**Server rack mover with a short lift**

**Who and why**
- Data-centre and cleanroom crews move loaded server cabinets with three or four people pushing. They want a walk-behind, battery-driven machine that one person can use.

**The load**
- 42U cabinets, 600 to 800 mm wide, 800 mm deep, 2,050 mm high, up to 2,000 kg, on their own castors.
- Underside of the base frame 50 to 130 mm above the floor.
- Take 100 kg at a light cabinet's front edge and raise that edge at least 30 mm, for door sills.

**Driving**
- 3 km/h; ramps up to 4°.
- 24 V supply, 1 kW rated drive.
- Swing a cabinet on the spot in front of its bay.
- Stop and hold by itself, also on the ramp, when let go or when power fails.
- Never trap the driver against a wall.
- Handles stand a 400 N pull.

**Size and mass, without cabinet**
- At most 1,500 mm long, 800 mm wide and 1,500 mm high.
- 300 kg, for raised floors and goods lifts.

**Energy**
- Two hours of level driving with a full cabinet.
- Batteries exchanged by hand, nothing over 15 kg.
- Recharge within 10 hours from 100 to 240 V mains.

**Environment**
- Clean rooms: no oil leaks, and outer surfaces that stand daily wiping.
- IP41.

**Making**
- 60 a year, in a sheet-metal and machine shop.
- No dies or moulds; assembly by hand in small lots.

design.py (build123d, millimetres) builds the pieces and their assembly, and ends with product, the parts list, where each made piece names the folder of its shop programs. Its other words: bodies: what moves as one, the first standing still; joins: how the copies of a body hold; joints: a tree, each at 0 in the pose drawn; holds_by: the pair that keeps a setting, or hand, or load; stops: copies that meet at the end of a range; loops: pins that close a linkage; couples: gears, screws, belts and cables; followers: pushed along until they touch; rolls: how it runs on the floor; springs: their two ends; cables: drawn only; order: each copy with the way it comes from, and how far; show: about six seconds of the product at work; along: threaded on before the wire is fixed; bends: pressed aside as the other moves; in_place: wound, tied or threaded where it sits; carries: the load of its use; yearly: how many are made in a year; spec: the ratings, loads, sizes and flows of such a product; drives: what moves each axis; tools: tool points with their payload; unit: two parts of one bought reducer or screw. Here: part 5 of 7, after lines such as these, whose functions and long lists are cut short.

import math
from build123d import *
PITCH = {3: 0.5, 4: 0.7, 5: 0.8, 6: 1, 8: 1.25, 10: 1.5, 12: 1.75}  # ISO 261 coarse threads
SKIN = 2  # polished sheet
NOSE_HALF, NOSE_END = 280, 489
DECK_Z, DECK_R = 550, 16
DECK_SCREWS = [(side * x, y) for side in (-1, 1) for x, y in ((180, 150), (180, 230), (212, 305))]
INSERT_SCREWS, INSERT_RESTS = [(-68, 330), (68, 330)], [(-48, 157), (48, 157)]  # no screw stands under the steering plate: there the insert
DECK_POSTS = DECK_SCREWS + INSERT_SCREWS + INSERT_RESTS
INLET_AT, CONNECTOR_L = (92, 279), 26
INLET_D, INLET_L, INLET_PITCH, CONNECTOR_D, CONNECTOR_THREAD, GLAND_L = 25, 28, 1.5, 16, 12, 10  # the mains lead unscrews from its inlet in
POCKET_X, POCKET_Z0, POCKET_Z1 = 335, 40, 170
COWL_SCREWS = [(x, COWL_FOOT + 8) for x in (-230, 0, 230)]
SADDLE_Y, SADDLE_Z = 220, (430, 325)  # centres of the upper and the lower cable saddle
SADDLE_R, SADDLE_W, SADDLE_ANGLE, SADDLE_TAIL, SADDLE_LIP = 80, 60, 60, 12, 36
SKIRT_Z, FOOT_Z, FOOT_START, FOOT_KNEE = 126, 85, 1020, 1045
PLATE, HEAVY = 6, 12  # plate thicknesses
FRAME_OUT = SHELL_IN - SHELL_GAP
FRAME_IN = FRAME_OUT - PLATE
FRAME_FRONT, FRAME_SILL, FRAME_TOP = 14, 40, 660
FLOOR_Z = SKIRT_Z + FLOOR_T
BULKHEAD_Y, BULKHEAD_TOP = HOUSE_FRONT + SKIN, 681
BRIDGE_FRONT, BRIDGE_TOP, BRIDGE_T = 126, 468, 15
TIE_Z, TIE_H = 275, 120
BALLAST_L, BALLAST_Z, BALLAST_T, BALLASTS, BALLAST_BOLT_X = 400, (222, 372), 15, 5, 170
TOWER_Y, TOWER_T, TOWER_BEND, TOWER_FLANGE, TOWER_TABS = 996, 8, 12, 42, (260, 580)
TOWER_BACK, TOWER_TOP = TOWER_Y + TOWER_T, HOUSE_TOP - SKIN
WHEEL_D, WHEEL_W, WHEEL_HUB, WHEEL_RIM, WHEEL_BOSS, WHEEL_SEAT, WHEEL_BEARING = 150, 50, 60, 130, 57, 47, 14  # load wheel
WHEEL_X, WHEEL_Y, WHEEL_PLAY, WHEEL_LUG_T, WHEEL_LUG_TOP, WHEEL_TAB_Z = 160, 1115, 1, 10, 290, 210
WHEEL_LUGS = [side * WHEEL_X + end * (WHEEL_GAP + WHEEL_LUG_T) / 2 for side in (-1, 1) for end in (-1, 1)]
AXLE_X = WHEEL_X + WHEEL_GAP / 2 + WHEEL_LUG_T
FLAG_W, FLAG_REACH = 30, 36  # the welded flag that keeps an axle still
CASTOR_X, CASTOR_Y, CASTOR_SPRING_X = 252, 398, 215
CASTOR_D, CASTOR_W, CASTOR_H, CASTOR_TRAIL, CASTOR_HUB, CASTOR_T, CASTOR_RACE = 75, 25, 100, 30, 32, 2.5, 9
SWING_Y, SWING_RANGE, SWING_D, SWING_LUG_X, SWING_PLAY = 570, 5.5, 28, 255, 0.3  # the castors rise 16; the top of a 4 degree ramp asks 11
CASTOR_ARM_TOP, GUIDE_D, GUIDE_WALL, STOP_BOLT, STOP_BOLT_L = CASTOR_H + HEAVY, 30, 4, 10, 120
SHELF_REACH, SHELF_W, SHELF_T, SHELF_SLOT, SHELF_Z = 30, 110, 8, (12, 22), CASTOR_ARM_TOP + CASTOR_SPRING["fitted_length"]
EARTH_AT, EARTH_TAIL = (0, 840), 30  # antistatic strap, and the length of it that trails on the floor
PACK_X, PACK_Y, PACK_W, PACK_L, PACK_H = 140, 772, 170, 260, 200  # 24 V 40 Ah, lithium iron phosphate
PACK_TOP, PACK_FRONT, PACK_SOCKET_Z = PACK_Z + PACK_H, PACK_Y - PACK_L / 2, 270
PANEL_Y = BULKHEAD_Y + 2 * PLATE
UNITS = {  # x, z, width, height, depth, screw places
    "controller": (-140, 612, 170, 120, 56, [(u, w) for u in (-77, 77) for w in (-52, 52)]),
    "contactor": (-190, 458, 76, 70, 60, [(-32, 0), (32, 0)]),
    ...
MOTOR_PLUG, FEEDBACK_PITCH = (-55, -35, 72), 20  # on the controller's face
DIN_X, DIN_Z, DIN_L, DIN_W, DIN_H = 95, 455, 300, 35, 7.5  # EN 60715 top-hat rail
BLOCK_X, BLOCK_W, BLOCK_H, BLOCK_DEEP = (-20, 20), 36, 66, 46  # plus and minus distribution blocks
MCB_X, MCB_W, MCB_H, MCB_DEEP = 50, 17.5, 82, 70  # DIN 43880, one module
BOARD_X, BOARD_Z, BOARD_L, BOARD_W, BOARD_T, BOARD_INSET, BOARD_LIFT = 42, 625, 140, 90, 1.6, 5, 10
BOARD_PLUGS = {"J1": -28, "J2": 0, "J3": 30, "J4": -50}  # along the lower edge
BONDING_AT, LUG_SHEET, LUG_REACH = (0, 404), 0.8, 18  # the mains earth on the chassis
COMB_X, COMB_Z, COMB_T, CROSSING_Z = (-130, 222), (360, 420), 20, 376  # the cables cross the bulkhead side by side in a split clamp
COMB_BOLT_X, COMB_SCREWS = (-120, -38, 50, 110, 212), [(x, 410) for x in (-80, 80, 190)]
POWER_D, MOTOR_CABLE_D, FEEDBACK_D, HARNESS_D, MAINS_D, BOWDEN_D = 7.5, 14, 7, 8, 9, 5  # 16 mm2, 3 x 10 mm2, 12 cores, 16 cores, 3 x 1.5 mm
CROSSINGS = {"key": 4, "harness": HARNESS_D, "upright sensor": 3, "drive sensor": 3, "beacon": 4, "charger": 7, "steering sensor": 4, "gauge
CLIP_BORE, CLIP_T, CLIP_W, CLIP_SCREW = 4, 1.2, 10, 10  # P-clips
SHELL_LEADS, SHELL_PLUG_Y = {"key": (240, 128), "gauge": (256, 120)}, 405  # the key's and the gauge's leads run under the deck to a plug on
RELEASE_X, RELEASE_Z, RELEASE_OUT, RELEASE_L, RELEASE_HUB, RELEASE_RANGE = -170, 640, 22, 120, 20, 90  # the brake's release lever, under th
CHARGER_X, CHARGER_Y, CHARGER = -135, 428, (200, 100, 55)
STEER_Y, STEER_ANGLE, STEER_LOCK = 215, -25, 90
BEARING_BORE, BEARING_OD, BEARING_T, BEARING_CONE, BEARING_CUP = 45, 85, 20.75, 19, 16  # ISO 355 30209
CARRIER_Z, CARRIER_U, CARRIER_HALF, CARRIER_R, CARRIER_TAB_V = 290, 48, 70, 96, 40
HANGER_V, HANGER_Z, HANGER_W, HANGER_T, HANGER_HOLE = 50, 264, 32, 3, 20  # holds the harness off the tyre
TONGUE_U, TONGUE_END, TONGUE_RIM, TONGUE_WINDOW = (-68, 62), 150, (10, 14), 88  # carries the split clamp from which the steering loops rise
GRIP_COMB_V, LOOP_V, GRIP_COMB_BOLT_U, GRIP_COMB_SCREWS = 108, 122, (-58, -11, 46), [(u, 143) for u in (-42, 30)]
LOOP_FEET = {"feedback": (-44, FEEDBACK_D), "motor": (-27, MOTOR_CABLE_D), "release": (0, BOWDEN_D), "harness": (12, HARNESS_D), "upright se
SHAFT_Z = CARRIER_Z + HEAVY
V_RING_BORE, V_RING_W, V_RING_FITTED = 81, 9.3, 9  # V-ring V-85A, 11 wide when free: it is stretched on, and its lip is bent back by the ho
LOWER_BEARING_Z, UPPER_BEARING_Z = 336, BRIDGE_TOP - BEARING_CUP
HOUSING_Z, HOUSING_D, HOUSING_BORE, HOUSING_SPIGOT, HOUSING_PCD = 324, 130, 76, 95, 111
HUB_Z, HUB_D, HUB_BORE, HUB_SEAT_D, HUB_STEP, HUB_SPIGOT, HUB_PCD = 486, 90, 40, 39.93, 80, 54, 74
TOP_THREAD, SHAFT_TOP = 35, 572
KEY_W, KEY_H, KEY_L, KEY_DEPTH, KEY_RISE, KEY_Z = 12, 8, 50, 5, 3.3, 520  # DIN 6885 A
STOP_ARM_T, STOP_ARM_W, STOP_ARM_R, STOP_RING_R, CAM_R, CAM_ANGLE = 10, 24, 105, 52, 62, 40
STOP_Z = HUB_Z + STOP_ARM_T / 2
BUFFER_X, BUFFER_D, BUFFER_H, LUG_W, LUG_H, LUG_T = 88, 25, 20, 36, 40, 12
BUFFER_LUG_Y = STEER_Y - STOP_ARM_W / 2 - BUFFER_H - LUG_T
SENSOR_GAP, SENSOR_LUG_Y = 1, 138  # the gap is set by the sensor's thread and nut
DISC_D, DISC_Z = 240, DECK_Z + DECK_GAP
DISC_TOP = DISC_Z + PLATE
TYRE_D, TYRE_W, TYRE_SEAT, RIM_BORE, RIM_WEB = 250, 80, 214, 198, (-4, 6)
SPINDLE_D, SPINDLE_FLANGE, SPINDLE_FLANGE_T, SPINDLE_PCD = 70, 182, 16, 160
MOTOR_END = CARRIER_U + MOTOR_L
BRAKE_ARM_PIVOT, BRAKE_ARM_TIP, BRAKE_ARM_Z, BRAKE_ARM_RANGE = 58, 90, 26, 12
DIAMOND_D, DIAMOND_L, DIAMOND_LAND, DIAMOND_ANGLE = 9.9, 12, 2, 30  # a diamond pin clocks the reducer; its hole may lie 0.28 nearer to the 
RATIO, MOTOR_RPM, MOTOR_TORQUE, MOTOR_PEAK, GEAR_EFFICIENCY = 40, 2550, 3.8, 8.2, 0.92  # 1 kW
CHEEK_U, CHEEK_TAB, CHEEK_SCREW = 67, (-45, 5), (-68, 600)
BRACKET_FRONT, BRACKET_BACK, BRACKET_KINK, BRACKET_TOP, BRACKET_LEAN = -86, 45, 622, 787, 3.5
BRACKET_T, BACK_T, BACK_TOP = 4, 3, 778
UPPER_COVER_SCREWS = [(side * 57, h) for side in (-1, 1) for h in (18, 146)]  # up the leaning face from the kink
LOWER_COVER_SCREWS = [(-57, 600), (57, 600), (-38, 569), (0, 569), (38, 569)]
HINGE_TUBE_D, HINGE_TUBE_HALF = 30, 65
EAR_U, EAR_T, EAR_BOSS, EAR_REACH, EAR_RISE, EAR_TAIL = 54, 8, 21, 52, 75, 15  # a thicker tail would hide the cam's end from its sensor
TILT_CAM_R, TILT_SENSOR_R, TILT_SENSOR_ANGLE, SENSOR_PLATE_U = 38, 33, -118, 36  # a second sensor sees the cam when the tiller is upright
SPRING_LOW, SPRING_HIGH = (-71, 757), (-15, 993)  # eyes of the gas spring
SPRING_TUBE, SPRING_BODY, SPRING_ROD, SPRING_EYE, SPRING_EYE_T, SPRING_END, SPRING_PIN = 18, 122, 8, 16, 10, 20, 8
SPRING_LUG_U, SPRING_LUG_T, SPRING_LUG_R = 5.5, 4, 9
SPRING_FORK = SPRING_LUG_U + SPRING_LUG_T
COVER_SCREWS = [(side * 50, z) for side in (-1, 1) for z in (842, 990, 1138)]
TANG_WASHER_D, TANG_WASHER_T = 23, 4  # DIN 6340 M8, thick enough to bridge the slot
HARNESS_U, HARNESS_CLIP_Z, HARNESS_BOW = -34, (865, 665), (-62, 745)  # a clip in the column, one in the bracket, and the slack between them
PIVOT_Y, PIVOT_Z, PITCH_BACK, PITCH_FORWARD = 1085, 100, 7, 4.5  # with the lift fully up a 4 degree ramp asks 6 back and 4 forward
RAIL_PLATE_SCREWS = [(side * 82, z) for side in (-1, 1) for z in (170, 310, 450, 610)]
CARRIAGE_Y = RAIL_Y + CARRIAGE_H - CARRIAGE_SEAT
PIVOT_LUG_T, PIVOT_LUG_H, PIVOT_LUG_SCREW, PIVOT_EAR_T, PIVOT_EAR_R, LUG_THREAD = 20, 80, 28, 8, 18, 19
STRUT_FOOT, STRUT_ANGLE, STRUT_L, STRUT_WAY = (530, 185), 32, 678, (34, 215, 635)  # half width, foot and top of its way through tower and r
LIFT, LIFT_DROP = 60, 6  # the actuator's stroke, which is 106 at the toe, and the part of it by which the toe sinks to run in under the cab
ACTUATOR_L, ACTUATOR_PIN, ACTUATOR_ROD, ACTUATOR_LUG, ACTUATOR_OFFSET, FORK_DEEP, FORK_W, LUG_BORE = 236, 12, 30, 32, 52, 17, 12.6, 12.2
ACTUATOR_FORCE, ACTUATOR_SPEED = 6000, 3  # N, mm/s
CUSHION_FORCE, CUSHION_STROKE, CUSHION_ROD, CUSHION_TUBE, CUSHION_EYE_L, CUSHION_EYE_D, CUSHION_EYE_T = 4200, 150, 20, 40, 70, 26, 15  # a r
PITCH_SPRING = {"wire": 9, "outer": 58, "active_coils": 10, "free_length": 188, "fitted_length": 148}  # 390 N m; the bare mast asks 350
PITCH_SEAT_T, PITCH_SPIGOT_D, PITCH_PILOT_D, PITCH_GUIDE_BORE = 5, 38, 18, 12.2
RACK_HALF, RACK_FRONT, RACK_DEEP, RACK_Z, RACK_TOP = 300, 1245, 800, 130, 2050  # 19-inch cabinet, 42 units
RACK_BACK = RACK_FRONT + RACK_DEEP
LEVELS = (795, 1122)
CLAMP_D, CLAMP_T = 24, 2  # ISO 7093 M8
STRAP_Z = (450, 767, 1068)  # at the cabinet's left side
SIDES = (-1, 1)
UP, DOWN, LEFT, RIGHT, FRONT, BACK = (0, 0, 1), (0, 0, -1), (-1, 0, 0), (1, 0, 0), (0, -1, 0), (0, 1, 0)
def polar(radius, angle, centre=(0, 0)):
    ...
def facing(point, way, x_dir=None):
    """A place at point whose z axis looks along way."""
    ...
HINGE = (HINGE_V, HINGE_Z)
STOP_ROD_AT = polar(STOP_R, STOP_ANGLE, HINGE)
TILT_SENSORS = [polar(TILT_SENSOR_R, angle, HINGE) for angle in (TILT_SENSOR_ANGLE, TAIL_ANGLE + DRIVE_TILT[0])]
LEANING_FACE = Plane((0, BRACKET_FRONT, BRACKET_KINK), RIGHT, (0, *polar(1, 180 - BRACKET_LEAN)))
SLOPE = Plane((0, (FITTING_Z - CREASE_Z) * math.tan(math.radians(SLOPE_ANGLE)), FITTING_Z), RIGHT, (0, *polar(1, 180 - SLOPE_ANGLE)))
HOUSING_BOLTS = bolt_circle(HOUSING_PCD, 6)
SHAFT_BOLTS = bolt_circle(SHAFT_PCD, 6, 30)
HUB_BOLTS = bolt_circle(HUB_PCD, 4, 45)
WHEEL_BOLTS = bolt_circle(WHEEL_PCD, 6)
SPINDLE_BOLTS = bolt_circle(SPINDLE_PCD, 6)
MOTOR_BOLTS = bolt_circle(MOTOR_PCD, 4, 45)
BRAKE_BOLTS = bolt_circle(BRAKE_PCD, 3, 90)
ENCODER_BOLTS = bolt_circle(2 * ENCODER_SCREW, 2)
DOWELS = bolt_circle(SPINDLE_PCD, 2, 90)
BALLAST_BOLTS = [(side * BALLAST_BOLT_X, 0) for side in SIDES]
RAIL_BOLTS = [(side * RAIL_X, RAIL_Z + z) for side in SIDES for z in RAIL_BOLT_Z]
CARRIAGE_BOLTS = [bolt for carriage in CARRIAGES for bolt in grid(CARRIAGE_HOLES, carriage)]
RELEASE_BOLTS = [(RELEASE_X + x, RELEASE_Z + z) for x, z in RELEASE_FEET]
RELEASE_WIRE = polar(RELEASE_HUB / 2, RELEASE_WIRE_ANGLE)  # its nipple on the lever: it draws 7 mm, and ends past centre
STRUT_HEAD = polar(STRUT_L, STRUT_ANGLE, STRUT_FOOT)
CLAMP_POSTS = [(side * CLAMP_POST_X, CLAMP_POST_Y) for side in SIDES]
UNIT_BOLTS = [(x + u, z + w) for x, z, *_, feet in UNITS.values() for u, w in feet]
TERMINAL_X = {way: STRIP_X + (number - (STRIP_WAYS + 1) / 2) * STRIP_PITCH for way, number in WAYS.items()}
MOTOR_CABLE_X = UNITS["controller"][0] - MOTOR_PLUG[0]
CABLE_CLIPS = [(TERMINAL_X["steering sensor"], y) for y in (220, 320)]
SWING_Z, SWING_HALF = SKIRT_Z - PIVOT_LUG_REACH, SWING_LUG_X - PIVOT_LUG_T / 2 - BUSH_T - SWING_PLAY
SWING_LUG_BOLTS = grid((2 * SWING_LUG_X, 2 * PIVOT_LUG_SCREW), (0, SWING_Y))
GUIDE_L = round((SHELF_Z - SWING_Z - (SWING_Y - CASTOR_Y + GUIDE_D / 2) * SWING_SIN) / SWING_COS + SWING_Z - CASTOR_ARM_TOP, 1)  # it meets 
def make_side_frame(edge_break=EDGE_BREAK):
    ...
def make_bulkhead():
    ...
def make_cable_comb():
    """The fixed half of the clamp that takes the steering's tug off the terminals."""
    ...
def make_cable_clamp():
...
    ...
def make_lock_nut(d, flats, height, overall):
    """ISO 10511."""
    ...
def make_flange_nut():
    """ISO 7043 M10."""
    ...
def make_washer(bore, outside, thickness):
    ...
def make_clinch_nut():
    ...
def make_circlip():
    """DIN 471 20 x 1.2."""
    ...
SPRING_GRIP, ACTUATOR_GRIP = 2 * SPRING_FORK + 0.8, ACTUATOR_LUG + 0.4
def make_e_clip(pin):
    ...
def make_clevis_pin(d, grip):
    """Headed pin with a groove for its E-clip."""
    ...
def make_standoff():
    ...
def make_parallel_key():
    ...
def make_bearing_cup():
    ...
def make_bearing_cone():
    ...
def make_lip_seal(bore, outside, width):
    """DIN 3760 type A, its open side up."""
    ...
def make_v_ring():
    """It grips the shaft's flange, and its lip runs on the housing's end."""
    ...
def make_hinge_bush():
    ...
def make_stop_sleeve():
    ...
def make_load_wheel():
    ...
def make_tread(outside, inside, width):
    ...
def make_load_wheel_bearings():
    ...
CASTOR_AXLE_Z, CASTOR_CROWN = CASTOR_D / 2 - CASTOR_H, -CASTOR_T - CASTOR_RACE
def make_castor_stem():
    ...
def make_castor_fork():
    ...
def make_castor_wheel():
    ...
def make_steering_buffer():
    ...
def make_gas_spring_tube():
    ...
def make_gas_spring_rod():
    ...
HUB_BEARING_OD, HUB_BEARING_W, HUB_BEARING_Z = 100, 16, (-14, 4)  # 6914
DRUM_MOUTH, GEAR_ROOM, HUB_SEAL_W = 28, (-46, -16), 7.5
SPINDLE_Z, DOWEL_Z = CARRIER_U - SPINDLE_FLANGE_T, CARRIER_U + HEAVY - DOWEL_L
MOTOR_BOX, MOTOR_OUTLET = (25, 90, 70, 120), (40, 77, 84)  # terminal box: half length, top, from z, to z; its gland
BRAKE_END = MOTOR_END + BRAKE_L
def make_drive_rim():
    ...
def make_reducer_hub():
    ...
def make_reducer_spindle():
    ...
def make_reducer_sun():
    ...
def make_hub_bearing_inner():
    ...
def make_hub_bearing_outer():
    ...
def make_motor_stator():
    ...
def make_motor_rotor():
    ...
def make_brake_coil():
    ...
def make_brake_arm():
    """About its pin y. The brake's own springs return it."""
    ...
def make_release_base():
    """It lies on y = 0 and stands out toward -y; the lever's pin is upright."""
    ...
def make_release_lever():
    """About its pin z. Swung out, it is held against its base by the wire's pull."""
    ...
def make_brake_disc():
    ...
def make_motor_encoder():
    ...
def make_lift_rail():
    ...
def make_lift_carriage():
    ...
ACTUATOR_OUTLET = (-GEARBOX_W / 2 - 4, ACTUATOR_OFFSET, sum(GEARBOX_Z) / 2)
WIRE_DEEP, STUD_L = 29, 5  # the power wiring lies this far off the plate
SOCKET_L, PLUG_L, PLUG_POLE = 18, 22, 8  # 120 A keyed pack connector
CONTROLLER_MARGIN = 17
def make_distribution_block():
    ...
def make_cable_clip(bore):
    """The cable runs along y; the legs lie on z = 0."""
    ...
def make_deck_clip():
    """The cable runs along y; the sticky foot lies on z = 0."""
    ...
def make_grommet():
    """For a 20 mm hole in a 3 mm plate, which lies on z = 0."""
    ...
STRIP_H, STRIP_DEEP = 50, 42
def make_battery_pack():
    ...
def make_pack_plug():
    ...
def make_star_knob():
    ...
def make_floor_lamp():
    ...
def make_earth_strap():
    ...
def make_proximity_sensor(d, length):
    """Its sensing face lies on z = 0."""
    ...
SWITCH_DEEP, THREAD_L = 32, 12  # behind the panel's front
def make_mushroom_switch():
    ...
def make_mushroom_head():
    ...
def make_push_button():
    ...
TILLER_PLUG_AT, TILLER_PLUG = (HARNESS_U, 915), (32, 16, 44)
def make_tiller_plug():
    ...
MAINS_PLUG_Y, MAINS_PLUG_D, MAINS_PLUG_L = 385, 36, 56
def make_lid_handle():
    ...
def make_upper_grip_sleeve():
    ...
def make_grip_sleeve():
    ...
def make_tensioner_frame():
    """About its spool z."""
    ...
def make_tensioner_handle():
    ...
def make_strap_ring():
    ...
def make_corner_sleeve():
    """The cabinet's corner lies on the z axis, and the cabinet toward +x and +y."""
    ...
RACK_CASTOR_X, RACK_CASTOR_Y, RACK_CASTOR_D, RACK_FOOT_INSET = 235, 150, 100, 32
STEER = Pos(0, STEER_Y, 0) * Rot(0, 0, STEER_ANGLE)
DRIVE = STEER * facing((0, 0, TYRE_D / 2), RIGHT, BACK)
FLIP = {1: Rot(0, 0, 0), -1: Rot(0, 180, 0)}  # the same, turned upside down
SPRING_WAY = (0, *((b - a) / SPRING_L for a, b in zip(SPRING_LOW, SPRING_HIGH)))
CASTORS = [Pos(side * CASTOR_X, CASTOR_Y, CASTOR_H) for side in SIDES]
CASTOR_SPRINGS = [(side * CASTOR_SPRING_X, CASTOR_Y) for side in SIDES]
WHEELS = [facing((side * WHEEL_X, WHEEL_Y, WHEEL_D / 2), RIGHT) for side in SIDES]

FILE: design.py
SADDLES = [Pos(0, SADDLE_Y, SADDLE_Z[0]), Pos(0, SADDLE_Y, SADDLE_Z[1]) * Rot(180, 0, 0)]
SLEEVES = [Pos(side * RACK_HALF, y, right if side > 0 and y == RACK_FRONT else left) * turn * FLIP[-side]
           for left, right in zip(STRAP_Z, (STRAP_Z[0], *LEVELS)) for y, turn in ((RACK_FRONT, Rot(0, 0, 0)), (RACK_BACK, Rot(180, 0, 0))) for side in SIDES]
UPPER_COVER = STEER * LEANING_FACE.location
LOWER_PIN, UPPER_PIN, UP_THE_STRUT, DOWN_THE_STRUT = (0, *STRUT_FOOT), (0, *STRUT_HEAD), (0, *polar(1, STRUT_ANGLE)), (0, *polar(-1, STRUT_ANGLE))
STRUT = facing(LOWER_PIN, UP_THE_STRUT, LEFT)
TILT_SENSOR_L, STEER_SENSOR_L = 36, 45
STEER_SENSOR_Y = STEER_Y - CAM_R - SENSOR_GAP
MAINS_PLUG_AT = (-(NOSE_HALF + POCKET_X) / 2, MAINS_PLUG_Y, POCKET_Z1 + MAINS_PLUG_D / 2)
PITCH_SEATS = (CARRIAGE_Y - PITCH_SEAT_T, CARRIAGE_Y - PITCH_SEAT_T - PITCH_SPRING["fitted_length"])  # the spring's ends, on the guide and on the cap
PITCH_CAP_Y = PITCH_SEATS[1] - PITCH_SEAT_T
GRIP_SCREW_L, TOE_WASHER_T = 10, 2
HARNESS_WALLS = [(-SKIN, 0, HARNESS_CLIP_Z[0]), (BRACKET_BACK - BACK_T, BRACKET_BACK, HARNESS_CLIP_Z[1])]  # inner face, outer face, height
SHELL_PLUG_X = sum(x for x, _ in SHELL_LEADS.values()) / 2
DECK_CLIPS = [*[((side * 120, SHELL_LEADS["key"][1]), BACK) for side in SIDES], *[((x, y), RIGHT) for x, _ in SHELL_LEADS.values() for y in (200, 350)]]
RELEASE_PIN, BRAKE_ARM_U = (RELEASE_X, TOWER_Y - RELEASE_OUT, RELEASE_Z), MOTOR_END + BRAKE_ARM_Z


def on_panel(x, z, lift=0):
    return facing((x, PANEL_Y + lift, z), BACK, LEFT)


def on_axle(places, z, way=UP):
    return [DRIVE * facing((x, y, z), way) for x, y in places]


def across(side):
    return side, 0, 0


# ================================================================ words for the lists of the product
def steered(u, v, z):
    return tuple((STEER * Pos(u, v, z)).position)


def steered_way(u, v, z=0):
    return tuple(Vector(u, v, z).rotate(Axis.Z, STEER_ANGLE))


U_LEFT, U_RIGHT, V_FRONT, V_BACK = steered_way(-1, 0), steered_way(1, 0), steered_way(0, -1), steered_way(0, 1)
OFF_SLOPE, INTO_SLOPE, OFF_LEANING_FACE = tuple(SLOPE.z_dir), tuple(-SLOPE.z_dir), steered_way(*LEANING_FACE.z_dir)
COUNT = {
    "Side frame": 2, "Wheel lug": 4, "Castor shelf": 2, "Buffer lug": 2, "Pack pan": 2, "Clamp post": 2, "Pack bar": 2, "Pack knob": 2, "Ballast screw": 2, "Deck post": len(DECK_POSTS), "Castor spring": 2, "Housing screw": 6,
    "Bearing cup": 2, "Bearing cone": 2, "Steering buffer": 2, "Carrier screw": 6, "Wheel screw": 6, "Hub bearing inner": 2, "Hub bearing outer": 2, "Spindle screw": 6, "Motor screw": 4,
    "Brake screw": 3, "Encoder screw": 2, "Plate screw": 4, "Bracket cheek": 2, "Lower spring lug": 2, "Upper cover screw": 4, "Lower cover screw": 5, "Cheek screw": 2, "Stop sleeve": 2, "Stop rod screw": 2,
    "Tiller sensor": 2, "Tiller sensor nut": 2, "Hinge circlip": 2, "Hinge ear": 2, "Hinge bush": 2, "Upper spring lug": 2, "Grip brace": 2, "Grip tube": 2, "Grip sleeve": 2, "Upper grip sleeve": 2,
    "Grip plug": 2, "Grip doubler": 2, "Grip screw": 2, "Grip tang": 2, "Tang washer": 2, "Tang screw": 2, "Paddle": 2, "Paddle screw": 2, "Throttle screw": 2, "Push button": 3, "Button nut": 3, "Tiller clinch nut": 8, "Face screw": 8,
    "Cable saddle": 2, "Saddle lip": 2, "Deck screw": len(DECK_SCREWS), "Insert screw": len(INSERT_SCREWS), "Deck clip": len(DECK_CLIPS), "Cowl end": 2, "Beacon screw": 2, "Cowl screw": len(COWL_SCREWS),
    "Front screw": 3, "Top screw": 2, "Lid stiffener": 2, "Lid handle": 2, "Handle screw": 4, "Panel screw": 4, "Unit screw": len(UNIT_BOLTS), "Terminal rail screw": 2, "Distribution block": 2,
    "Standoff": 4, "Board screw": 4, "Charger screw": 4, "Floor lamp": 2, "Lamp screw": 4, "Battery pack": 2, "Pack plug": 2, "Cable clip": len(CABLE_CLIPS), "Clip screw": len(CABLE_CLIPS), "Release screw": 2,
    "Rail plate screw": len(RAIL_PLATE_SCREWS), "Lift rail": 2, "Rail screw": len(RAIL_BOLTS), "Lift carriage": 4, "Carriage screw": len(CARRIAGE_BOLTS), "Actuator pin": 2, "Actuator clip": 2,
    "Lift lug": 2, "Pivot lug": 2, "Pivot lug screw": 4, "Pivot bush": 2, "Pivot ear": 2, "Pivot circlip": 2, "Pitch boss": 2, "Pitch buffer": 2, "Toe washer": 4, "Toe bolt": 4,
    "Mast post": 2, "Post cap": 2, "Strap bridge": 2, "Arm tube": 2, "Guide screw": 4, "Winch rib": 4, "Winch web": 2, "Winch seat": 2, "Ring stud": 2,
    "Tensioner": 2, "Tensioner handle": 2, "Tensioner bolt": 4, "Tensioner nut": 4, "Strap ring": 2, "Corner sleeve": len(SLEEVES),
    "Castor arm": 2, "Castor guide": 2, "Castor stem": 2, "Castor nut": 2, "Castor lug": 2, "Castor lug screw": 4, "Castor stop bolt": 2, "Castor stop nut": 2,
    "Cable comb screw": len(COMB_SCREWS), "Cable clamp bolt": len(COMB_BOLT_X), "Cable clamp nut": len(COMB_BOLT_X),
    "Steering comb screw": len(GRIP_COMB_SCREWS), "Steering clamp bolt": len(GRIP_COMB_BOLT_U), "Steering clamp nut": len(GRIP_COMB_BOLT_U),
}
HANDS = [(1, "left", LEFT, RIGHT), (2, "right", RIGHT, LEFT)]  # copy, side, outward, inward
STEERED_HANDS = [(1, U_LEFT, U_RIGHT), (2, U_RIGHT, U_LEFT)]
ARM_NAMES = ["lower left arm", "lower right arm", "upper left arm", "upper right arm"]
GUIDED_STRAPS = [(1, "Lower strap guide-1", "Middle strap-1"), (3, "Upper strap guide-1", "Upper strap-1")]  # arm, its guide, the strap


def copies(*names):
    """All copies of those pieces; a name with a number stands for that copy alone."""
    return [copy for name in names for copy in ([name] if name[-1].isdigit() else [f"{name}-{k + 1}" for k in range(COUNT.get(name, 1))])]


COLUMN_NUTS, HEAD_NUTS = copies("Tiller clinch nut")[:len(COVER_SCREWS)], copies("Tiller clinch nut")[len(COVER_SCREWS):]


def half_of(name, k, each):
    """The copies on the left (1) or on the right (2)."""
    return [f"{name}-{(k - 1) * each + i + 1}" for i in range(each)]


def made(material, finish, *names):
    return {name: {"folder": name.lower().replace(" ", "_"), "material": material, "finish": finish} for name in names}


def standard(size, *names):
    return {name: {"bought": size, "finish": BRUSHED if size.startswith(("ISO7380", "ISO4017")) else "zinc steel"} for name in names}


def unit(title, material, finish, grams, threads=(), **more):
    return {"bought": title, "material": material, "finish": finish, "grams": grams, **({"threads": list(threads)} if threads else {}), **more}


def thread(male, d, start, end, pitch=None):
    return {"male": male, "d": d, "pitch": pitch or PITCH[d], "from": start, "to": end}


def tapped(d, places, z0, z1, pitch=None):
    return [thread(False, d, (x, y, z0), (x, y, z1), pitch) for x, y in places]


def stud(d, z0, z1, pitch=None):
    return [thread(True, d, (0, 0, z0), (0, 0, z1), pitch)]


def joined(how, host, *names):
    return [[copy, host, how] for copy in copies(*names)]


def hinge(name, on, moves, at, axis, **more):
    return {"name": name, "type": "hinge", "on": on, "moves": moves, "at": at, "axis": axis, **more}

def slide(name, on, moves, at, axis, travel, start=0, **more):
    return {"name": name, "type": "slide", "on": on, "moves": moves, "at": at, "axis": axis, "range": [start, start + travel], **more}


def leaning(angle):
    """The lift, float and pitch at which a light cabinet leans back so far on its rear castors."""
    def swung(y, z):
        return Vector(0, PIVOT_Y, PIVOT_Z) + Vector(0, y - PIVOT_Y, z - PIVOT_Z).rotate(Axis.X, -angle)

    rise = RACK_CASTOR_D / 2 - swung(RACK_BACK - RACK_CASTOR_Y, RACK_CASTOR_D / 2).Z
    return {"lift": (swung(*STRUT_HEAD) + Vector(0, 0, rise) - Vector(LOWER_PIN)).length - STRUT_L, "float": rise, "pitch": -angle}


def first(*names):
    return {"put": copies(*names)}


def put(way, travel, *names):
    return {"put": [copy for name in names for copy in ([name] if name[0] == "@" else copies(name))], "from": way, "travel": travel}


def put_by(moves, *names):
    return {"put": [copy for name in names for copy in ([name] if name[0] == "@" else copies(name))], "path": [tuple(Vector(way) * travel) for way, travel in moves]}


def group(name, *steps):
    return {"group": name, "steps": list(steps)}


# ================================================================ cable ways
BEND, LOOP_BEND = 3.5, 35  # cable bends in diameters, and the least radius of those that flex or pull a wire
BLACK, RED, GREY = "black rubber", "red plastic", "grey plastic"


def on(body, *points):
    return [(body, Vector(steered(*point) if body in ("steer", "tiller") else point)) for point in points]


def laid(radius, *stretches):
    """Points and directions along corners, each rounded to that radius."""
    corners = [corner for stretch in stretches for corner in stretch]
    ways = [(b - a).normalized() for (_, a), (_, b) in zip(corners, corners[1:])]
    points = [(*corners[0], ways[0])]
    for (body, corner), before, after in zip(corners[1:], ways, ways[1:]):
        half = math.radians(before.get_angle(after)) / 2
        reach, inward = radius * math.tan(half), radius * (1 / math.cos(half) - 1)
        points.append((body, corner - before * reach, before))
        if half > 0.3:
            points.append((body, corner + (after - before).normalized() * inward, (before + after).normalized()))
        if half > 0.01:
            points.append((body, corner + after * reach, after))
    return [*points, (*corners[-1], ways[-1])]


def cable(d, finish, *runs):
    return {"d": d, "finish": finish, "through": [[body, tuple(point), tuple(way)] for run in runs for body, point, way in run]}


def lead(d, finish, *stretches):
    return cable(d, finish, laid(BEND * d, *stretches))


WIRE_Y, SIGNAL_Y, CONTROL_Y = PANEL_Y + WIRE_DEEP, PANEL_Y + 20, PANEL_Y + 51
BLOCK_LOW, BLOCK_HIGH = DIN_Z - BLOCK_H / 2, DIN_Z + BLOCK_H / 2
UNDER_BRIDGE, OVER_BRIDGE, CLIP_Z = BRIDGE_TOP - 40, BRIDGE_TOP + 26, BRIDGE_TOP - BRIDGE_T - CLIP_T - CLIP_BORE / 2


def unit_stud(name, end):
    x, z, _, height, *_ = UNITS[name]
    return x, WIRE_Y, z + end * (height / 2 + STUD_L)


def terminal(way, end):
    """The lower (-1) or upper (1) mouth of a rail terminal."""
    return TERMINAL_X[way], SIGNAL_Y + 8, DIN_Z + end * STRIP_H / 2


def level_with(point, z):
    return (*point[:2], z)


def from_nose(way, *points):
    """Down behind the steering, through the clamp on the bulkhead and up into a terminal."""
    x, y, z = terminal(way, -1)
    return lead(CROSSINGS[way], GREY, on("frame", *points, (x, 440, CROSSING_Z), (x, y, CROSSING_Z), (x, y, z)))


def from_behind(way, y, z):
    """Up between the packs and the power wiring, and into a terminal."""
    mouth = terminal(way, -1)
    return (mouth[0], y, z), (mouth[0], y, CROSSING_Z), level_with(mouth, mouth[2] - 22), mouth


def arch(start, end, z):
    return on("frame", start, level_with(start, z), level_with(end, z), end)


def pack_lead(side, pole, finish):
    x, block_x, z = side * PACK_X + (2 * pole - 1) * PLUG_POLE, BLOCK_X[pole] + side * PLUG_POLE, PACK_SOCKET_Z + 50 + 22 * pole
    y = WIRE_Y - 1 - 9 * pole
    return lead(POWER_D, finish, on("frame", (x, PACK_FRONT, PACK_SOCKET_Z), (x, y, PACK_SOCKET_Z), (x, y, z), (block_x, y, z + 25), (block_x, y, BLOCK_LOW)))


def to_tiller_plug(pin, *points):
    u, top = TILLER_PLUG_AT[0] + 3 * (pin - 4.5), TILLER_PLUG_AT[1] + TILLER_PLUG[2] / 2
    return lead(2.8, GREY, on("tiller", *points, (u, -48, 984), (u, -10, top + 20), (u, -10, top)))


def from_switch(u, z, aside):
    return (u, -SWITCH_DEEP, z), (u, -44, z), (u + aside, -47, 1048)


def round_the_steering(name, finish, start, bow, *end, least=0):
    """Up through the clamp on the carrier, in a free loop by the corner `bow` to the clamp on the bulkhead, and on to its end.

    Each loop is some 30 to 60 longer than its two clamps are ever apart, and stands on the carrier's clamp, 70 above the tyre's top."""
    (u, d), v = LOOP_FEET[name], LOOP_V
    foot = on("steer", (u, v, SHAFT_Z + COMB_T))
    loop = foot + on("steer", (u, v, bow[2])) + on("frame", bow, (end[0][0], 430, CROSSING_Z), *end)
    return cable(d, finish, laid(max(BEND * d, least), start, foot), laid(max(BEND * d, LOOP_BEND), loop)[1:])


def pulled(puller, follower, bowden):
    """A Bowden cable, whose wire ends on those two bodies."""
    start, *sheath, end = bowden["through"]
    return {**bowden, "through": [[follower, *start[1:]], *sheath, [puller, *end[1:]]]}


def down_the_shaft(way, u, v, start, bow):
    z, mouth = HANGER_Z + v, terminal(way, -1)
    inside = on("steer", (u, v, SHAFT_TOP + 20), (u, v, z), (u, HANGER_V + 8, z), (LOOP_FEET[way][0], LOOP_V, z))
    return round_the_steering(way, GREY, start + inside, bow, level_with(mouth, CROSSING_Z), mouth)


def mains_coil():
    """The lead leaves its connector, hangs in seven turns round the saddles and ends in its plug."""
    middle, reach = sum(SADDLE_Z) / 2, (SADDLE_Z[0] - SADDLE_Z[1]) / 2 + SADDLE_R + MAINS_D / 2 + 0.5
    outer, inner, start = -NOSE_HALF - SADDLE_W + 5.5, -NOSE_HALF - 6, (-FRAME_OUT - CONNECTOR_L, *INLET_AT)
    turns = [(outer, 112, 0), (outer + 10, 140, 0), (outer + 20, 120, 0), (outer + 30, 128, 0), (inner, 112, 0), (inner - 24, 158, 10), (outer + 4, 190, 10), (MAINS_PLUG_AT[0] - 8, 172, 20)]  # x, half width, layer
    points = laid(BEND * MAINS_D, on("frame", start, (outer - 1, *INLET_AT), (outer - 1, INLET_AT[0] + 38, INLET_AT[1] - 24)))
    for this, following in zip(turns, turns[1:]):
        for k in range(8):
            x, half, layer = (a + (b - a) * k / 8 for a, b in zip(this, following))
            cos, sin = polar(1, 45 * k - 90)
            points.append(("frame", Vector(x, SADDLE_Y + half * cos, middle + (reach + layer) * sin), Vector(0, -half * sin, (reach + layer) * cos).normalized()))
    return cable(MAINS_D, BLACK, points, [("frame", Vector(MAINS_PLUG_AT[0], SADDLE_Y + 20, middle - reach - 36), Vector(0, 1, -0.35).normalized()), ("frame", Vector(MAINS_PLUG_AT), Vector(BACK))])


def behind_slope(x, up, depth):
    return tuple(SLOPE.from_local_coords((x, up, -depth)))


def under_the_deck(way, start, radius):
    """From a fitting in the slope along the deck's underside, and round into the back of the shell's plug."""
    x, y = SHELL_LEADS[way]
    corner = (start, y, DECK_Z - SKIN - CLIP_T - CLIP_BORE / 2 - 0.1)
    fitting = behind_slope(start, radius, -SLOPE.to_local_coords(Vector(corner)).Z)
    return lead(CROSSINGS[way], GREY, on("frame", fitting, corner, (x, y, corner[2]), (x, 462, corner[2]), (x, 462, SHELL_PLUG_Z), (x, SHELL_PLUG_Y + TILLER_PLUG[2] / 2, SHELL_PLUG_Z)))


def from_shell_plug(way, y, z):
    x = SHELL_LEADS[way][0]
    return from_nose(way, (x, SHELL_PLUG_Y - TILLER_PLUG[2] / 2, SHELL_PLUG_Z), (x, y, SHELL_PLUG_Z), (TERMINAL_X[way], y, z), (TERMINAL_X[way], 440, z))


def board_plug(name):
    return BOARD_X - BOARD_PLUGS[name], PANEL_Y + BOARD_LIFT + BOARD_T + 3, BOARD_Z - BOARD_W / 2


CONTROLLER_X, CONTROLLER_Z = UNITS["controller"][:2]
CONTROLLER_SIDE = CONTROLLER_X + UNITS["controller"][2] / 2 - CONTROLLER_MARGIN + STUD_L
MOTOR_SOCKET = (MOTOR_CABLE_X, PANEL_Y + MOTOR_PLUG[2], CONTROLLER_Z + MOTOR_PLUG[1])
FEEDBACK_SOCKET = (MOTOR_CABLE_X - FEEDBACK_PITCH, *MOTOR_SOCKET[1:])
OUTLET_U, OUTLET_Z, BOX_END = MOTOR_OUTLET[2], TYRE_D / 2 + MOTOR_OUTLET[1], MOTOR_BOX[3]
CHARGER_SIDE = CHARGER_X + CHARGER[0] / 2 - 14
MCB_LOW, MCB_HIGH = ((MCB_X, CONTROL_Y, DIN_Z + end * MCB_H / 2) for end in SIDES)
BONDING_BARREL = (BONDING_AT[0] - LUG_REACH, BONDING_AT[1], BRIDGE_TOP + 2.5)
SHELL_PLUG_Z, INLET_X, SENSOR_LEAD_X = BRIDGE_TOP + TILLER_PLUG[1] / 2, 20 - FRAME_OUT, TERMINAL_X["steering sensor"]
INLET_TURN = INLET_L - FRAME_OUT + BEND * MAINS_D + 2  # the mains cable turns up in the room beside the ballast
ACTUATOR_LEAD = tuple((STRUT * Pos(ACTUATOR_OUTLET)).position)
HARNESS_V = [inner - CLIP_T - HARNESS_D / 2 for inner, *_ in HARNESS_WALLS]
BOWDEN_WAY = (-252, 605, RELEASE_PIN[1] + RELEASE_WIRE[1])  # beside the left pack, ahead of it, and at the lever

WHEEL_SPEED = MOTOR_RPM / RATIO * 6  # degrees a second: 3 km/h
STEEL, S355, STAINLESS, C45 = "mild steel S235", "structural steel S355", "stainless steel 304", "steel C45"
ALUMINIUM, SPRING_STEEL, RUBBER, FOAM, NYLON, ACETAL = "aluminium 6061-T6", "spring steel", "rubber EPDM", "foam", "PA12", "acetal (POM)"
CHASSIS_PAINT, MAST_PAINT, POLISHED, BRUSHED = "#2c2e31 paint", "#a9aaa8 paint", "polished stainless steel", "stainless steel"
REDUCER = "planetary wheel hub reducer 40:1, 350 N m"
MOTOR = "brushless motor 24 V 1 kW 2550 rpm with three Hall sensors and a temperature sensor"
BRAKE = "spring-applied brake 24 V 25 W 8 N m with cable release"
RELEASE = "over-centre cable lever with limit switch 24 V 3 A"
DRIVE_WHEEL = "polyurethane drive wheel 250 x 80"
LOAD_WHEEL = "polyurethane wheel 150 x 50 with ball bearings 6204"
CASTOR = "swivel castor 75 x 25 with an M12 x 30 stem, 150 kg"
TAPER_BEARING = "taper roller bearing 30209"
GAS_SPRING = "gas spring 8/18, stroke 80, 400 N, with eyes"
THROTTLE_SENSOR = "Hall throttle sensor 5 V with centring spring and two M4 inserts"
STOP_BUTTON = "emergency stop button 22 mm, 2 NC, 24 V 3 A"
BELLY_SWITCH = "momentary mushroom button 22 mm, 1 NO and 1 NC, 24 V 3 A"
BEACON = "LED beacon 24 V 2 W with two M4 inserts"
ACTUATOR = f"self-locking linear actuator 24 V 3 A, {ACTUATOR_FORCE} N, stroke {LIFT}, IP66, with limit switches and a rod keyed against turning, end M14 x 1.5"
CUSHION = f"gas spring 20/40, stroke {CUSHION_STROKE}, {CUSHION_FORCE} N, 40% progression, with an M14 x 1.5 stud and a long eye"
TENSIONER = "bolt-on ratchet tensioner 50 mm"
CABINET = "server cabinet 42U 600 x 800"


if __name__ == "__main__":
    side_frame, ballast_plate, wheel_lug, castor_shelf, buffer_lug, pack_pan = make_side_frame(), make_ballast_plate(), make_wheel_lug(), make_castor_shelf(), make_buffer_lug(), make_pack_pan()
    deck_post, wheel_axle, bracket_cheek, lower_lug, upper_lug, hinge_ear = make_deck_post(), make_wheel_axle(), make_bracket_cheek(), make_lower_spring_lug(), make_upper_spring_lug(), make_hinge_ear()
    axle_flag, grip_brace, grip_tube, grip_plug, grip_sleeve, paddle = make_axle_flag(), make_grip_brace(), make_grip_tube(), make_grip_plug(), make_grip_sleeve(), make_paddle()
    pocket_wall, pocket_top, cowl_end, saddle, saddle_lip, stiffener = make_pocket_wall(), make_pocket_top(), make_cowl_end(), make_cable_saddle(), make_saddle_lip(), make_lid_stiffener()
    post, post_cap, strap_bridge, arm_tube, arm_bar, castor_guide = make_mast_post(), make_post_cap(), make_strap_bridge(), make_arm_tube(), make_arm_bar(), make_castor_guide()
    pivot_lug, pivot_ear, lift_lug, pitch_boss, upper_sleeve, doubler = make_pivot_lug(), make_pivot_ear(), make_lift_lug(), make_pitch_boss(), make_upper_grip_sleeve(), make_grip_doubler()
    pad_carrier, pad, winch_rib, winch_web, winch_seat, ring_stud = make_pad_carrier(), make_pad(), make_winch_rib(), make_winch_web(), make_winch_seat(), make_ring_stud()
    load_wheel, load_tread, load_bearings = make_load_wheel(), make_tread(WHEEL_D, WHEEL_RIM, WHEEL_W), make_load_wheel_bearings()
    castor_stem, castor_fork, castor_wheel, castor_spring, buffer = make_castor_stem(), make_castor_fork(), make_castor_wheel(), make_castor_spring(), make_steering_buffer()
    cup, cone, hub_inner, hub_outer, bush, stop_sleeve = make_bearing_cup(), make_bearing_cone(), make_hub_bearing_inner(), make_hub_bearing_outer(), make_hinge_bush(), make_stop_sleeve()
    rail, carriage, pack, pack_plug, lamp, handle = make_lift_rail(), make_lift_carriage(), make_battery_pack(), make_pack_plug(), make_floor_lamp(), make_lid_handle()
    distribution, push_button, tilt_sensor, standoff = make_distribution_block(), make_push_button(), make_proximity_sensor(8, TILT_SENSOR_L), make_standoff()
    tensioner, tensioner_handle, ring, sleeve = make_tensioner_frame(), make_tensioner_handle(), make_strap_ring(), make_corner_sleeve()
    circlip, clinch, nut_m12, thin_nut_m8, nut_m19, nut_m22 = make_circlip(), make_clinch_nut(), make_nut(12, 18, 6), make_nut(8, 13, 4), make_nut(19, 22, 3), make_ring_nut(22, 29, 5)
    spring_pin, spring_clip, lift_pin, lift_clip = make_clevis_pin(SPRING_PIN, SPRING_GRIP), make_e_clip(SPRING_PIN), make_clevis_pin(ACTUATOR_PIN, ACTUATOR_GRIP), make_e_clip(ACTUATOR_PIN)
    cap = {size: make_cap_screw(*size) for size in [(3, 6), (3, 8), (3, 10), (4, 8), (4, 10), (5, 10), (5, 20), (5, 25), (5, 30), (5, 50), (5, 70), (6, 12), (6, 16), (6, 100), (8, 16), (8, 20), (8, 25), (8, 30), (10, 20), (10, 25), (10, 55), (10, 90)]}
    button = {size: make_button_screw(*size) for size in [(4, 6), (4, 8), (4, 10), (4, 12), (5, 10), (6, 12), (6, 16), (6, 20), (8, 25)]}
    hex_m8, hex_m10, lock_nut, lock_nut_m4, grip_screw = make_hex_bolt(8, 20), make_hex_bolt(10, 25), make_lock_nut(8, 13, 6.8, 9.2), make_lock_nut(4, 7, 3.2, 5), make_set_screw(8, GRIP_SCREW_L)
    clamp_washer, toe_washer, shell_spacer, side_latch = make_washer(8.4, CLAMP_D, CLAMP_T), make_washer(10.5, 20, TOE_WASHER_T), make_shell_spacer(), make_side_latch()
    cable_clip, harness_clip, deck_clip, plug = make_cable_clip(CLIP_BORE), make_cable_clip(HARNESS_D), make_deck_clip(), make_tiller_plug()
    mushroom_switch, mushroom_head, clamp_post, pack_bar, pack_knob = make_mushroom_switch(), make_mushroom_head(), make_clamp_post(), make_pack_bar(), make_star_knob()
    lock_nut_m5, lock_nut_m12, flange_nut, stop_bolt = make_lock_nut(5, 8, 4.7, 6.2), make_lock_nut(12, 18, 10.8, 14.4), make_flange_nut(), make_hex_bolt(STOP_BOLT, STOP_BOLT_L)
    castor_arm, grip_tang, tang_washer = make_castor_arm(), make_grip_tang(), make_washer(8.4, TANG_WASHER_D, TANG_WASHER_T)

    assembly = Compound(children=[
        *[Pos(side * (FRAME_IN + PLATE / 2), 0, 0) * side_frame for side in SIDES],  # Side frame
        Pos(0, BULKHEAD_Y, 0) * make_bulkhead(),  # Bulkhead-1
        facing((0, BULKHEAD_Y, 0), FRONT, RIGHT) * make_cable_comb(),  # Cable comb-1
        facing((0, BULKHEAD_Y, 0), FRONT, RIGHT) * make_cable_clamp(),  # Cable clamp-1
        *[facing((x, BULKHEAD_Y - COMB_T, z), FRONT) * cap[5, 25] for x, z in COMB_SCREWS],  # Cable comb screw
        *[facing((x, BULKHEAD_Y - COMB_T / 2, COMB_Z[0]), DOWN) * cap[5, 70] for x in COMB_BOLT_X],  # Cable clamp bolt
        *[Pos(x, BULKHEAD_Y - COMB_T / 2, COMB_Z[1]) * lock_nut_m5 for x in COMB_BOLT_X],  # Cable clamp nut
        Pos(0, FRAME_FRONT, TIE_Z) * make_front_tie(),  # Front tie-1
        Pos(0, 0, BRIDGE_TOP) * make_bridge(),  # Bridge-1
        Pos(0, TOWER_Y, 0) * make_tower(),  # Tower-1
        Pos(0, 0, SKIRT_Z) * make_floor(),  # Floor-1
        *[Pos(x, TOWER_BACK, 0) * wheel_lug for x in WHEEL_LUGS],  # Wheel lug
        *[Pos(side * CASTOR_SPRING_X, CASTOR_Y, SHELF_Z + SHELF_T / 2) * FLIP[side] * castor_shelf for side in SIDES],  # Castor shelf
        Pos(LOWER_PIN) * make_actuator_lug(),  # Actuator lug-1
        *[Pos(side * BUFFER_X, BUFFER_LUG_Y, BRIDGE_TOP) * buffer_lug for side in SIDES],  # Buffer lug
        Pos(0, SENSOR_LUG_Y, BRIDGE_TOP) * make_sensor_lug(),  # Sensor lug-1
        *[Pos(side * PACK_X, PACK_Y, FLOOR_Z) * pack_pan for side in SIDES],  # Pack pan
        *[Pos(x, y, FLOOR_Z) * clamp_post for x, y in CLAMP_POSTS],  # Clamp post
        *[Pos(0, FRAME_FRONT + HEAVY + k * BALLAST_T, TIE_Z) * ballast_plate for k in range(BALLASTS)],  # Ballast plate
        *[facing((x, FRAME_FRONT + HEAVY + BALLASTS * BALLAST_T, TIE_Z), BACK) * cap[10, 90] for x, _ in BALLAST_BOLTS],  # Ballast screw
        *[Pos(x, y, BRIDGE_TOP) * deck_post for x, y in DECK_POSTS],  # Deck post
        facing((*EARTH_AT, SKIRT_Z), UP, RIGHT) * make_earth_strap(),  # Earth strap-1
        facing((*EARTH_AT, SKIRT_Z - 2), DOWN) * button[4, 8],  # Earth screw-1

        *[place * load_wheel for place in WHEELS],  # Load wheel
        *[place * load_tread for place in WHEELS],  # Load wheel tread
        *[place * load_bearings for place in WHEELS],  # Load wheel bearings
        *[facing((side * AXLE_X, WHEEL_Y, WHEEL_D / 2), across(-side)) * wheel_axle for side in SIDES],  # Wheel axle
        *[Pos(side * (AXLE_X + PLATE / 2), WHEEL_Y, WHEEL_D / 2) * axle_flag for side in SIDES],  # Axle flag
        *[facing((side * (AXLE_X + PLATE), WHEEL_Y, WHEEL_D / 2 + FLAG_REACH), across(side)) * cap[6, 16] for side in SIDES],  # Flag screw
        facing((0, SWING_Y, SWING_Z), RIGHT) * make_castor_axle(),  # Castor axle-1
        *[Pos(0, 0, CASTOR_H + HEAVY / 2) * FLIP[side] * castor_arm for side in SIDES],  # Castor arm
        *[Pos(x, y, CASTOR_ARM_TOP + GUIDE_L / 2) * castor_guide for x, y in CASTOR_SPRINGS],  # Castor guide
        *[Pos(x, y, CASTOR_ARM_TOP) * castor_spring for x, y in CASTOR_SPRINGS],  # Castor spring
        *[facing((x, y, CASTOR_H), DOWN, BACK) * stop_bolt for x, y in CASTOR_SPRINGS],  # Castor stop bolt
        *[Pos(x, y, SHELF_Z + SHELF_T) * flange_nut for x, y in CASTOR_SPRINGS],  # Castor stop nut
        *[Pos(side * SWING_LUG_X, SWING_Y, SWING_Z) * Rot(-90, 0, 0) * pivot_lug for side in SIDES],  # Castor lug
        *[Pos(x, y, FLOOR_Z) * cap[8, 16] for x, y in SWING_LUG_BOLTS],  # Castor lug screw
        *[facing((side * (SWING_LUG_X - PIVOT_LUG_T / 2), SWING_Y, SWING_Z), across(-side)) * bush for side in SIDES],  # Castor bush
        *[place * castor_stem for place in CASTORS],  # Castor stem
        *[place * castor_fork for place in CASTORS],  # Castor fork
        *[place * facing((0, CASTOR_TRAIL, CASTOR_AXLE_Z), RIGHT) * castor_wheel for place in CASTORS],  # Castor wheel
        *[place * facing((0, 0, HEAVY), UP, BACK) * lock_nut_m12 for place in CASTORS],  # Castor nut

        Pos(0, STEER_Y, 0) * make_steering_housing(),  # Steering housing-1
        *[Pos(x, STEER_Y + y, BRIDGE_TOP) * cap[8, 30] for x, y in HOUSING_BOLTS],  # Housing screw
        *[STEER * facing((0, 0, z), way) * cup for z, way in ((LOWER_CUP_Z, DOWN), (UPPER_BEARING_Z, UP))],  # Bearing cup
        *[STEER * facing((0, 0, z), way) * cone for z, way in ((LOWER_CUP_Z, DOWN), (UPPER_BEARING_Z, UP))],  # Bearing cone
        STEER * Pos(0, 0, HOUSING_Z - V_RING_FITTED) * make_v_ring(),  # Steering seal-1
        STEER * make_steering_shaft(),  # Steering shaft-1
        STEER * Pos(0, 0, UPPER_BEARING_Z + BEARING_T) * make_ring_nut(BEARING_BORE, 65, 10),  # Bearing nut-1

        STEER * facing((HUB_BORE / 2 - KEY_DEPTH, 0, KEY_Z), RIGHT, UP) * make_parallel_key(),  # Steering key-1
        STEER * make_steering_hub(),  # Steering hub-1
        STEER * Pos(0, 0, HUB_Z) * make_stop_arm(),  # Stop arm-1
        STEER * Pos(0, 0, DISC_TOP) * make_ring_nut(TOP_THREAD, 52, 8),  # Hub nut-1
        *[facing((side * BUFFER_X, BUFFER_LUG_Y + LUG_T, STOP_Z), BACK) * buffer for side in SIDES],  # Steering buffer
        facing((0, STEER_SENSOR_Y, STOP_Z), FRONT) * make_proximity_sensor(12, STEER_SENSOR_L),  # Steering sensor-1
        facing((0, SENSOR_LUG_Y, STOP_Z), FRONT) * nut_m12,  # Steering sensor nut-1
        STEER * Pos(0, 0, CARRIER_Z) * make_carrier_top(),  # Carrier top-1
        STEER * Pos(0, 0, SHAFT_Z) * make_steering_comb(),  # Steering comb-1
        STEER * Pos(0, 0, SHAFT_Z) * make_steering_clamp(),  # Steering clamp-1
        *[STEER * Pos(u, v, SHAFT_Z + COMB_T) * cap[5, 30] for u, v in GRIP_COMB_SCREWS],  # Steering comb screw
        *[STEER * facing((u, TONGUE_END, SHAFT_Z + COMB_T / 2), BACK) * cap[5, 50] for u in GRIP_COMB_BOLT_U],  # Steering clamp bolt
        *[STEER * facing((u, GRIP_COMB_V, SHAFT_Z + COMB_T / 2), FRONT, RIGHT) * lock_nut_m5 for u in GRIP_COMB_BOLT_U],  # Steering clamp nut
        STEER * Pos(0, HANGER_V, HANGER_Z) * make_harness_hanger(),  # Harness hanger-1
        STEER * facing((0, HANGER_V, HANGER_Z), BACK) * make_grommet(),  # Harness grommet-1
        DRIVE * Pos(0, 0, CARRIER_U) * make_carrier_side(),  # Carrier side-1
        DRIVE * Pos(*DOWELS[0], DOWEL_Z) * make_dowel(),  # Reducer dowel-1
        DRIVE * Pos(*DOWELS[1], CARRIER_U - DIAMOND_L) * make_diamond_pin(),  # Reducer diamond pin-1
        *[STEER * facing((u, v, CARRIER_Z), DOWN) * cap[8, 25] for u, v in SHAFT_BOLTS],  # Carrier screw

        DRIVE * make_tread(TYRE_D, TYRE_SEAT, TYRE_W),  # Drive tyre-1
        DRIVE * make_drive_rim(),  # Drive rim-1
        *[place * cap[10, 20] for place in on_axle(WHEEL_BOLTS, RIM_WEB[0], DOWN)],  # Wheel screw
        DRIVE * make_reducer_hub(),  # Reducer hub-1
        DRIVE * make_reducer_spindle(),  # Reducer spindle-1
        DRIVE * make_reducer_sun(),  # Reducer sun-1
        *[DRIVE * Pos(0, 0, z) * hub_inner for z in HUB_BEARING_Z],  # Hub bearing inner
        *[DRIVE * Pos(0, 0, z) * hub_outer for z in HUB_BEARING_Z],  # Hub bearing outer
        DRIVE * facing((0, 0, DRUM_MOUTH), DOWN) * make_lip_seal(SPINDLE_D, HUB_BEARING_OD, HUB_SEAL_W),  # Hub seal-1
        *[place * cap[10, 25] for place in on_axle(SPINDLE_BOLTS, CARRIER_U + HEAVY)],  # Spindle screw
        DRIVE * make_motor_stator(),  # Motor stator-1
        DRIVE * make_motor_rotor(),  # Motor rotor-1
        *[place * cap[6, 100] for place in on_axle(MOTOR_BOLTS, MOTOR_END)],  # Motor screw
        DRIVE * Pos(0, 0, MOTOR_END) * make_brake_coil(),  # Brake coil-1
        DRIVE * Pos(0, 0, MOTOR_END) * make_brake_disc(),  # Brake disc-1
        DRIVE * Pos(BRAKE_ARM_PIVOT, 0, BRAKE_ARM_U) * make_brake_arm(),  # Brake arm-1
        *[place * cap[5, 50] for place in on_axle(BRAKE_BOLTS, BRAKE_END)],  # Brake screw
        DRIVE * Pos(0, 0, BRAKE_END) * make_motor_encoder(),  # Motor encoder-1
        *[place * cap[3, 8] for place in on_axle(ENCODER_BOLTS, BRAKE_END + 3)],  # Encoder screw
        Pos(RELEASE_X, TOWER_Y, RELEASE_Z) * make_release_base(),  # Release base-1
        Pos(RELEASE_PIN) * make_release_lever(),  # Release lever-1
        *[facing((x, TOWER_Y - 4, z), FRONT) * cap[5, 10] for x, z in RELEASE_BOLTS],  # Release screw

        STEER * Pos(0, 0, DISC_Z) * make_steering_plate(),  # Steering plate-1
        *[STEER * Pos(u, v, DISC_TOP) * cap[8, 20] for u, v in HUB_BOLTS],  # Plate screw
        *[STEER * Pos(side * (CHEEK_U + PLATE / 2), 0, 0) * bracket_cheek for side in SIDES],  # Bracket cheek
        STEER * make_bracket_frame(),  # Bracket frame-1
        STEER * Pos(0, BRACKET_BACK, 0) * make_bracket_back(),  # Bracket back-1
        STEER * Pos(SENSOR_PLATE_U, 0, 0) * make_sensor_plate(),  # Sensor plate-1
        *[STEER * Pos(side * (SPRING_LUG_U + SPRING_LUG_T / 2), *SPRING_LOW) * Rot(-BRACKET_LEAN, 0, 0) * lower_lug for side in SIDES],  # Lower spring lug
        UPPER_COVER * make_upper_bracket_cover(),  # Upper bracket cover-1
        STEER * Pos(0, BRACKET_FRONT, 0) * make_lower_bracket_cover(),  # Lower bracket cover-1
        *[UPPER_COVER * Pos(u, h, SKIN) * button[4, 6] for u, h in UPPER_COVER_SCREWS],  # Upper cover screw
        *[STEER * facing((u, BRACKET_FRONT - SKIN, z), FRONT) * button[4, 6] for u, z in LOWER_COVER_SCREWS],  # Lower cover screw
        *[STEER * facing((side * (CHEEK_U + PLATE), *CHEEK_SCREW), across(side)) * button[4, 6] for side in SIDES],  # Cheek screw
        STEER * facing((0, *STOP_ROD_AT), RIGHT) * make_stop_rod(),  # Stop rod-1
        *[STEER * facing((side * (CHEEK_U - 1), *STOP_ROD_AT), across(-side)) * stop_sleeve for side in SIDES],  # Stop sleeve
        *[STEER * facing((side * (CHEEK_U + PLATE), *STOP_ROD_AT), across(side)) * button[6, 16] for side in SIDES],  # Stop rod screw
        *[STEER * facing((EAR_U - SENSOR_GAP, *place), LEFT) * tilt_sensor for place in TILT_SENSORS],  # Tiller sensor
        *[STEER * facing((SENSOR_PLATE_U, *place), LEFT) * thin_nut_m8 for place in TILT_SENSORS],  # Tiller sensor nut
        STEER * facing((0, *HINGE), RIGHT) * make_hinge_pin(),  # Hinge pin-1
        *[STEER * facing((side * (HINGE_GRIP + 0.05), *HINGE), across(side)) * circlip for side in SIDES],  # Hinge circlip
        STEER * facing((0, *SPRING_HIGH), -Vector(SPRING_WAY), RIGHT) * make_gas_spring_tube(),  # Gas spring tube-1
        STEER * facing((0, *SPRING_LOW), SPRING_WAY, RIGHT) * make_gas_spring_rod(),  # Gas spring rod-1
        *[STEER * facing((-SPRING_FORK, *eye), LEFT) * spring_pin for eye in (SPRING_LOW, SPRING_HIGH)],  # Spring pin
        *[STEER * facing((SPRING_GRIP - SPRING_FORK + 0.02, *eye), RIGHT, UP) * spring_clip for eye in (SPRING_LOW, SPRING_HIGH)],  # Spring clip

        STEER * make_column(),  # Column-1
        *[STEER * Pos(side * (EAR_U + EAR_T / 2), *HINGE) * hinge_ear for side in SIDES],  # Hinge ear
        STEER * facing((0, *HINGE), RIGHT) * make_hinge_tube(),  # Hinge tube-1
        *[STEER * facing((side * HINGE_TUBE_HALF, *HINGE), across(side)) * bush for side in SIDES],  # Hinge bush
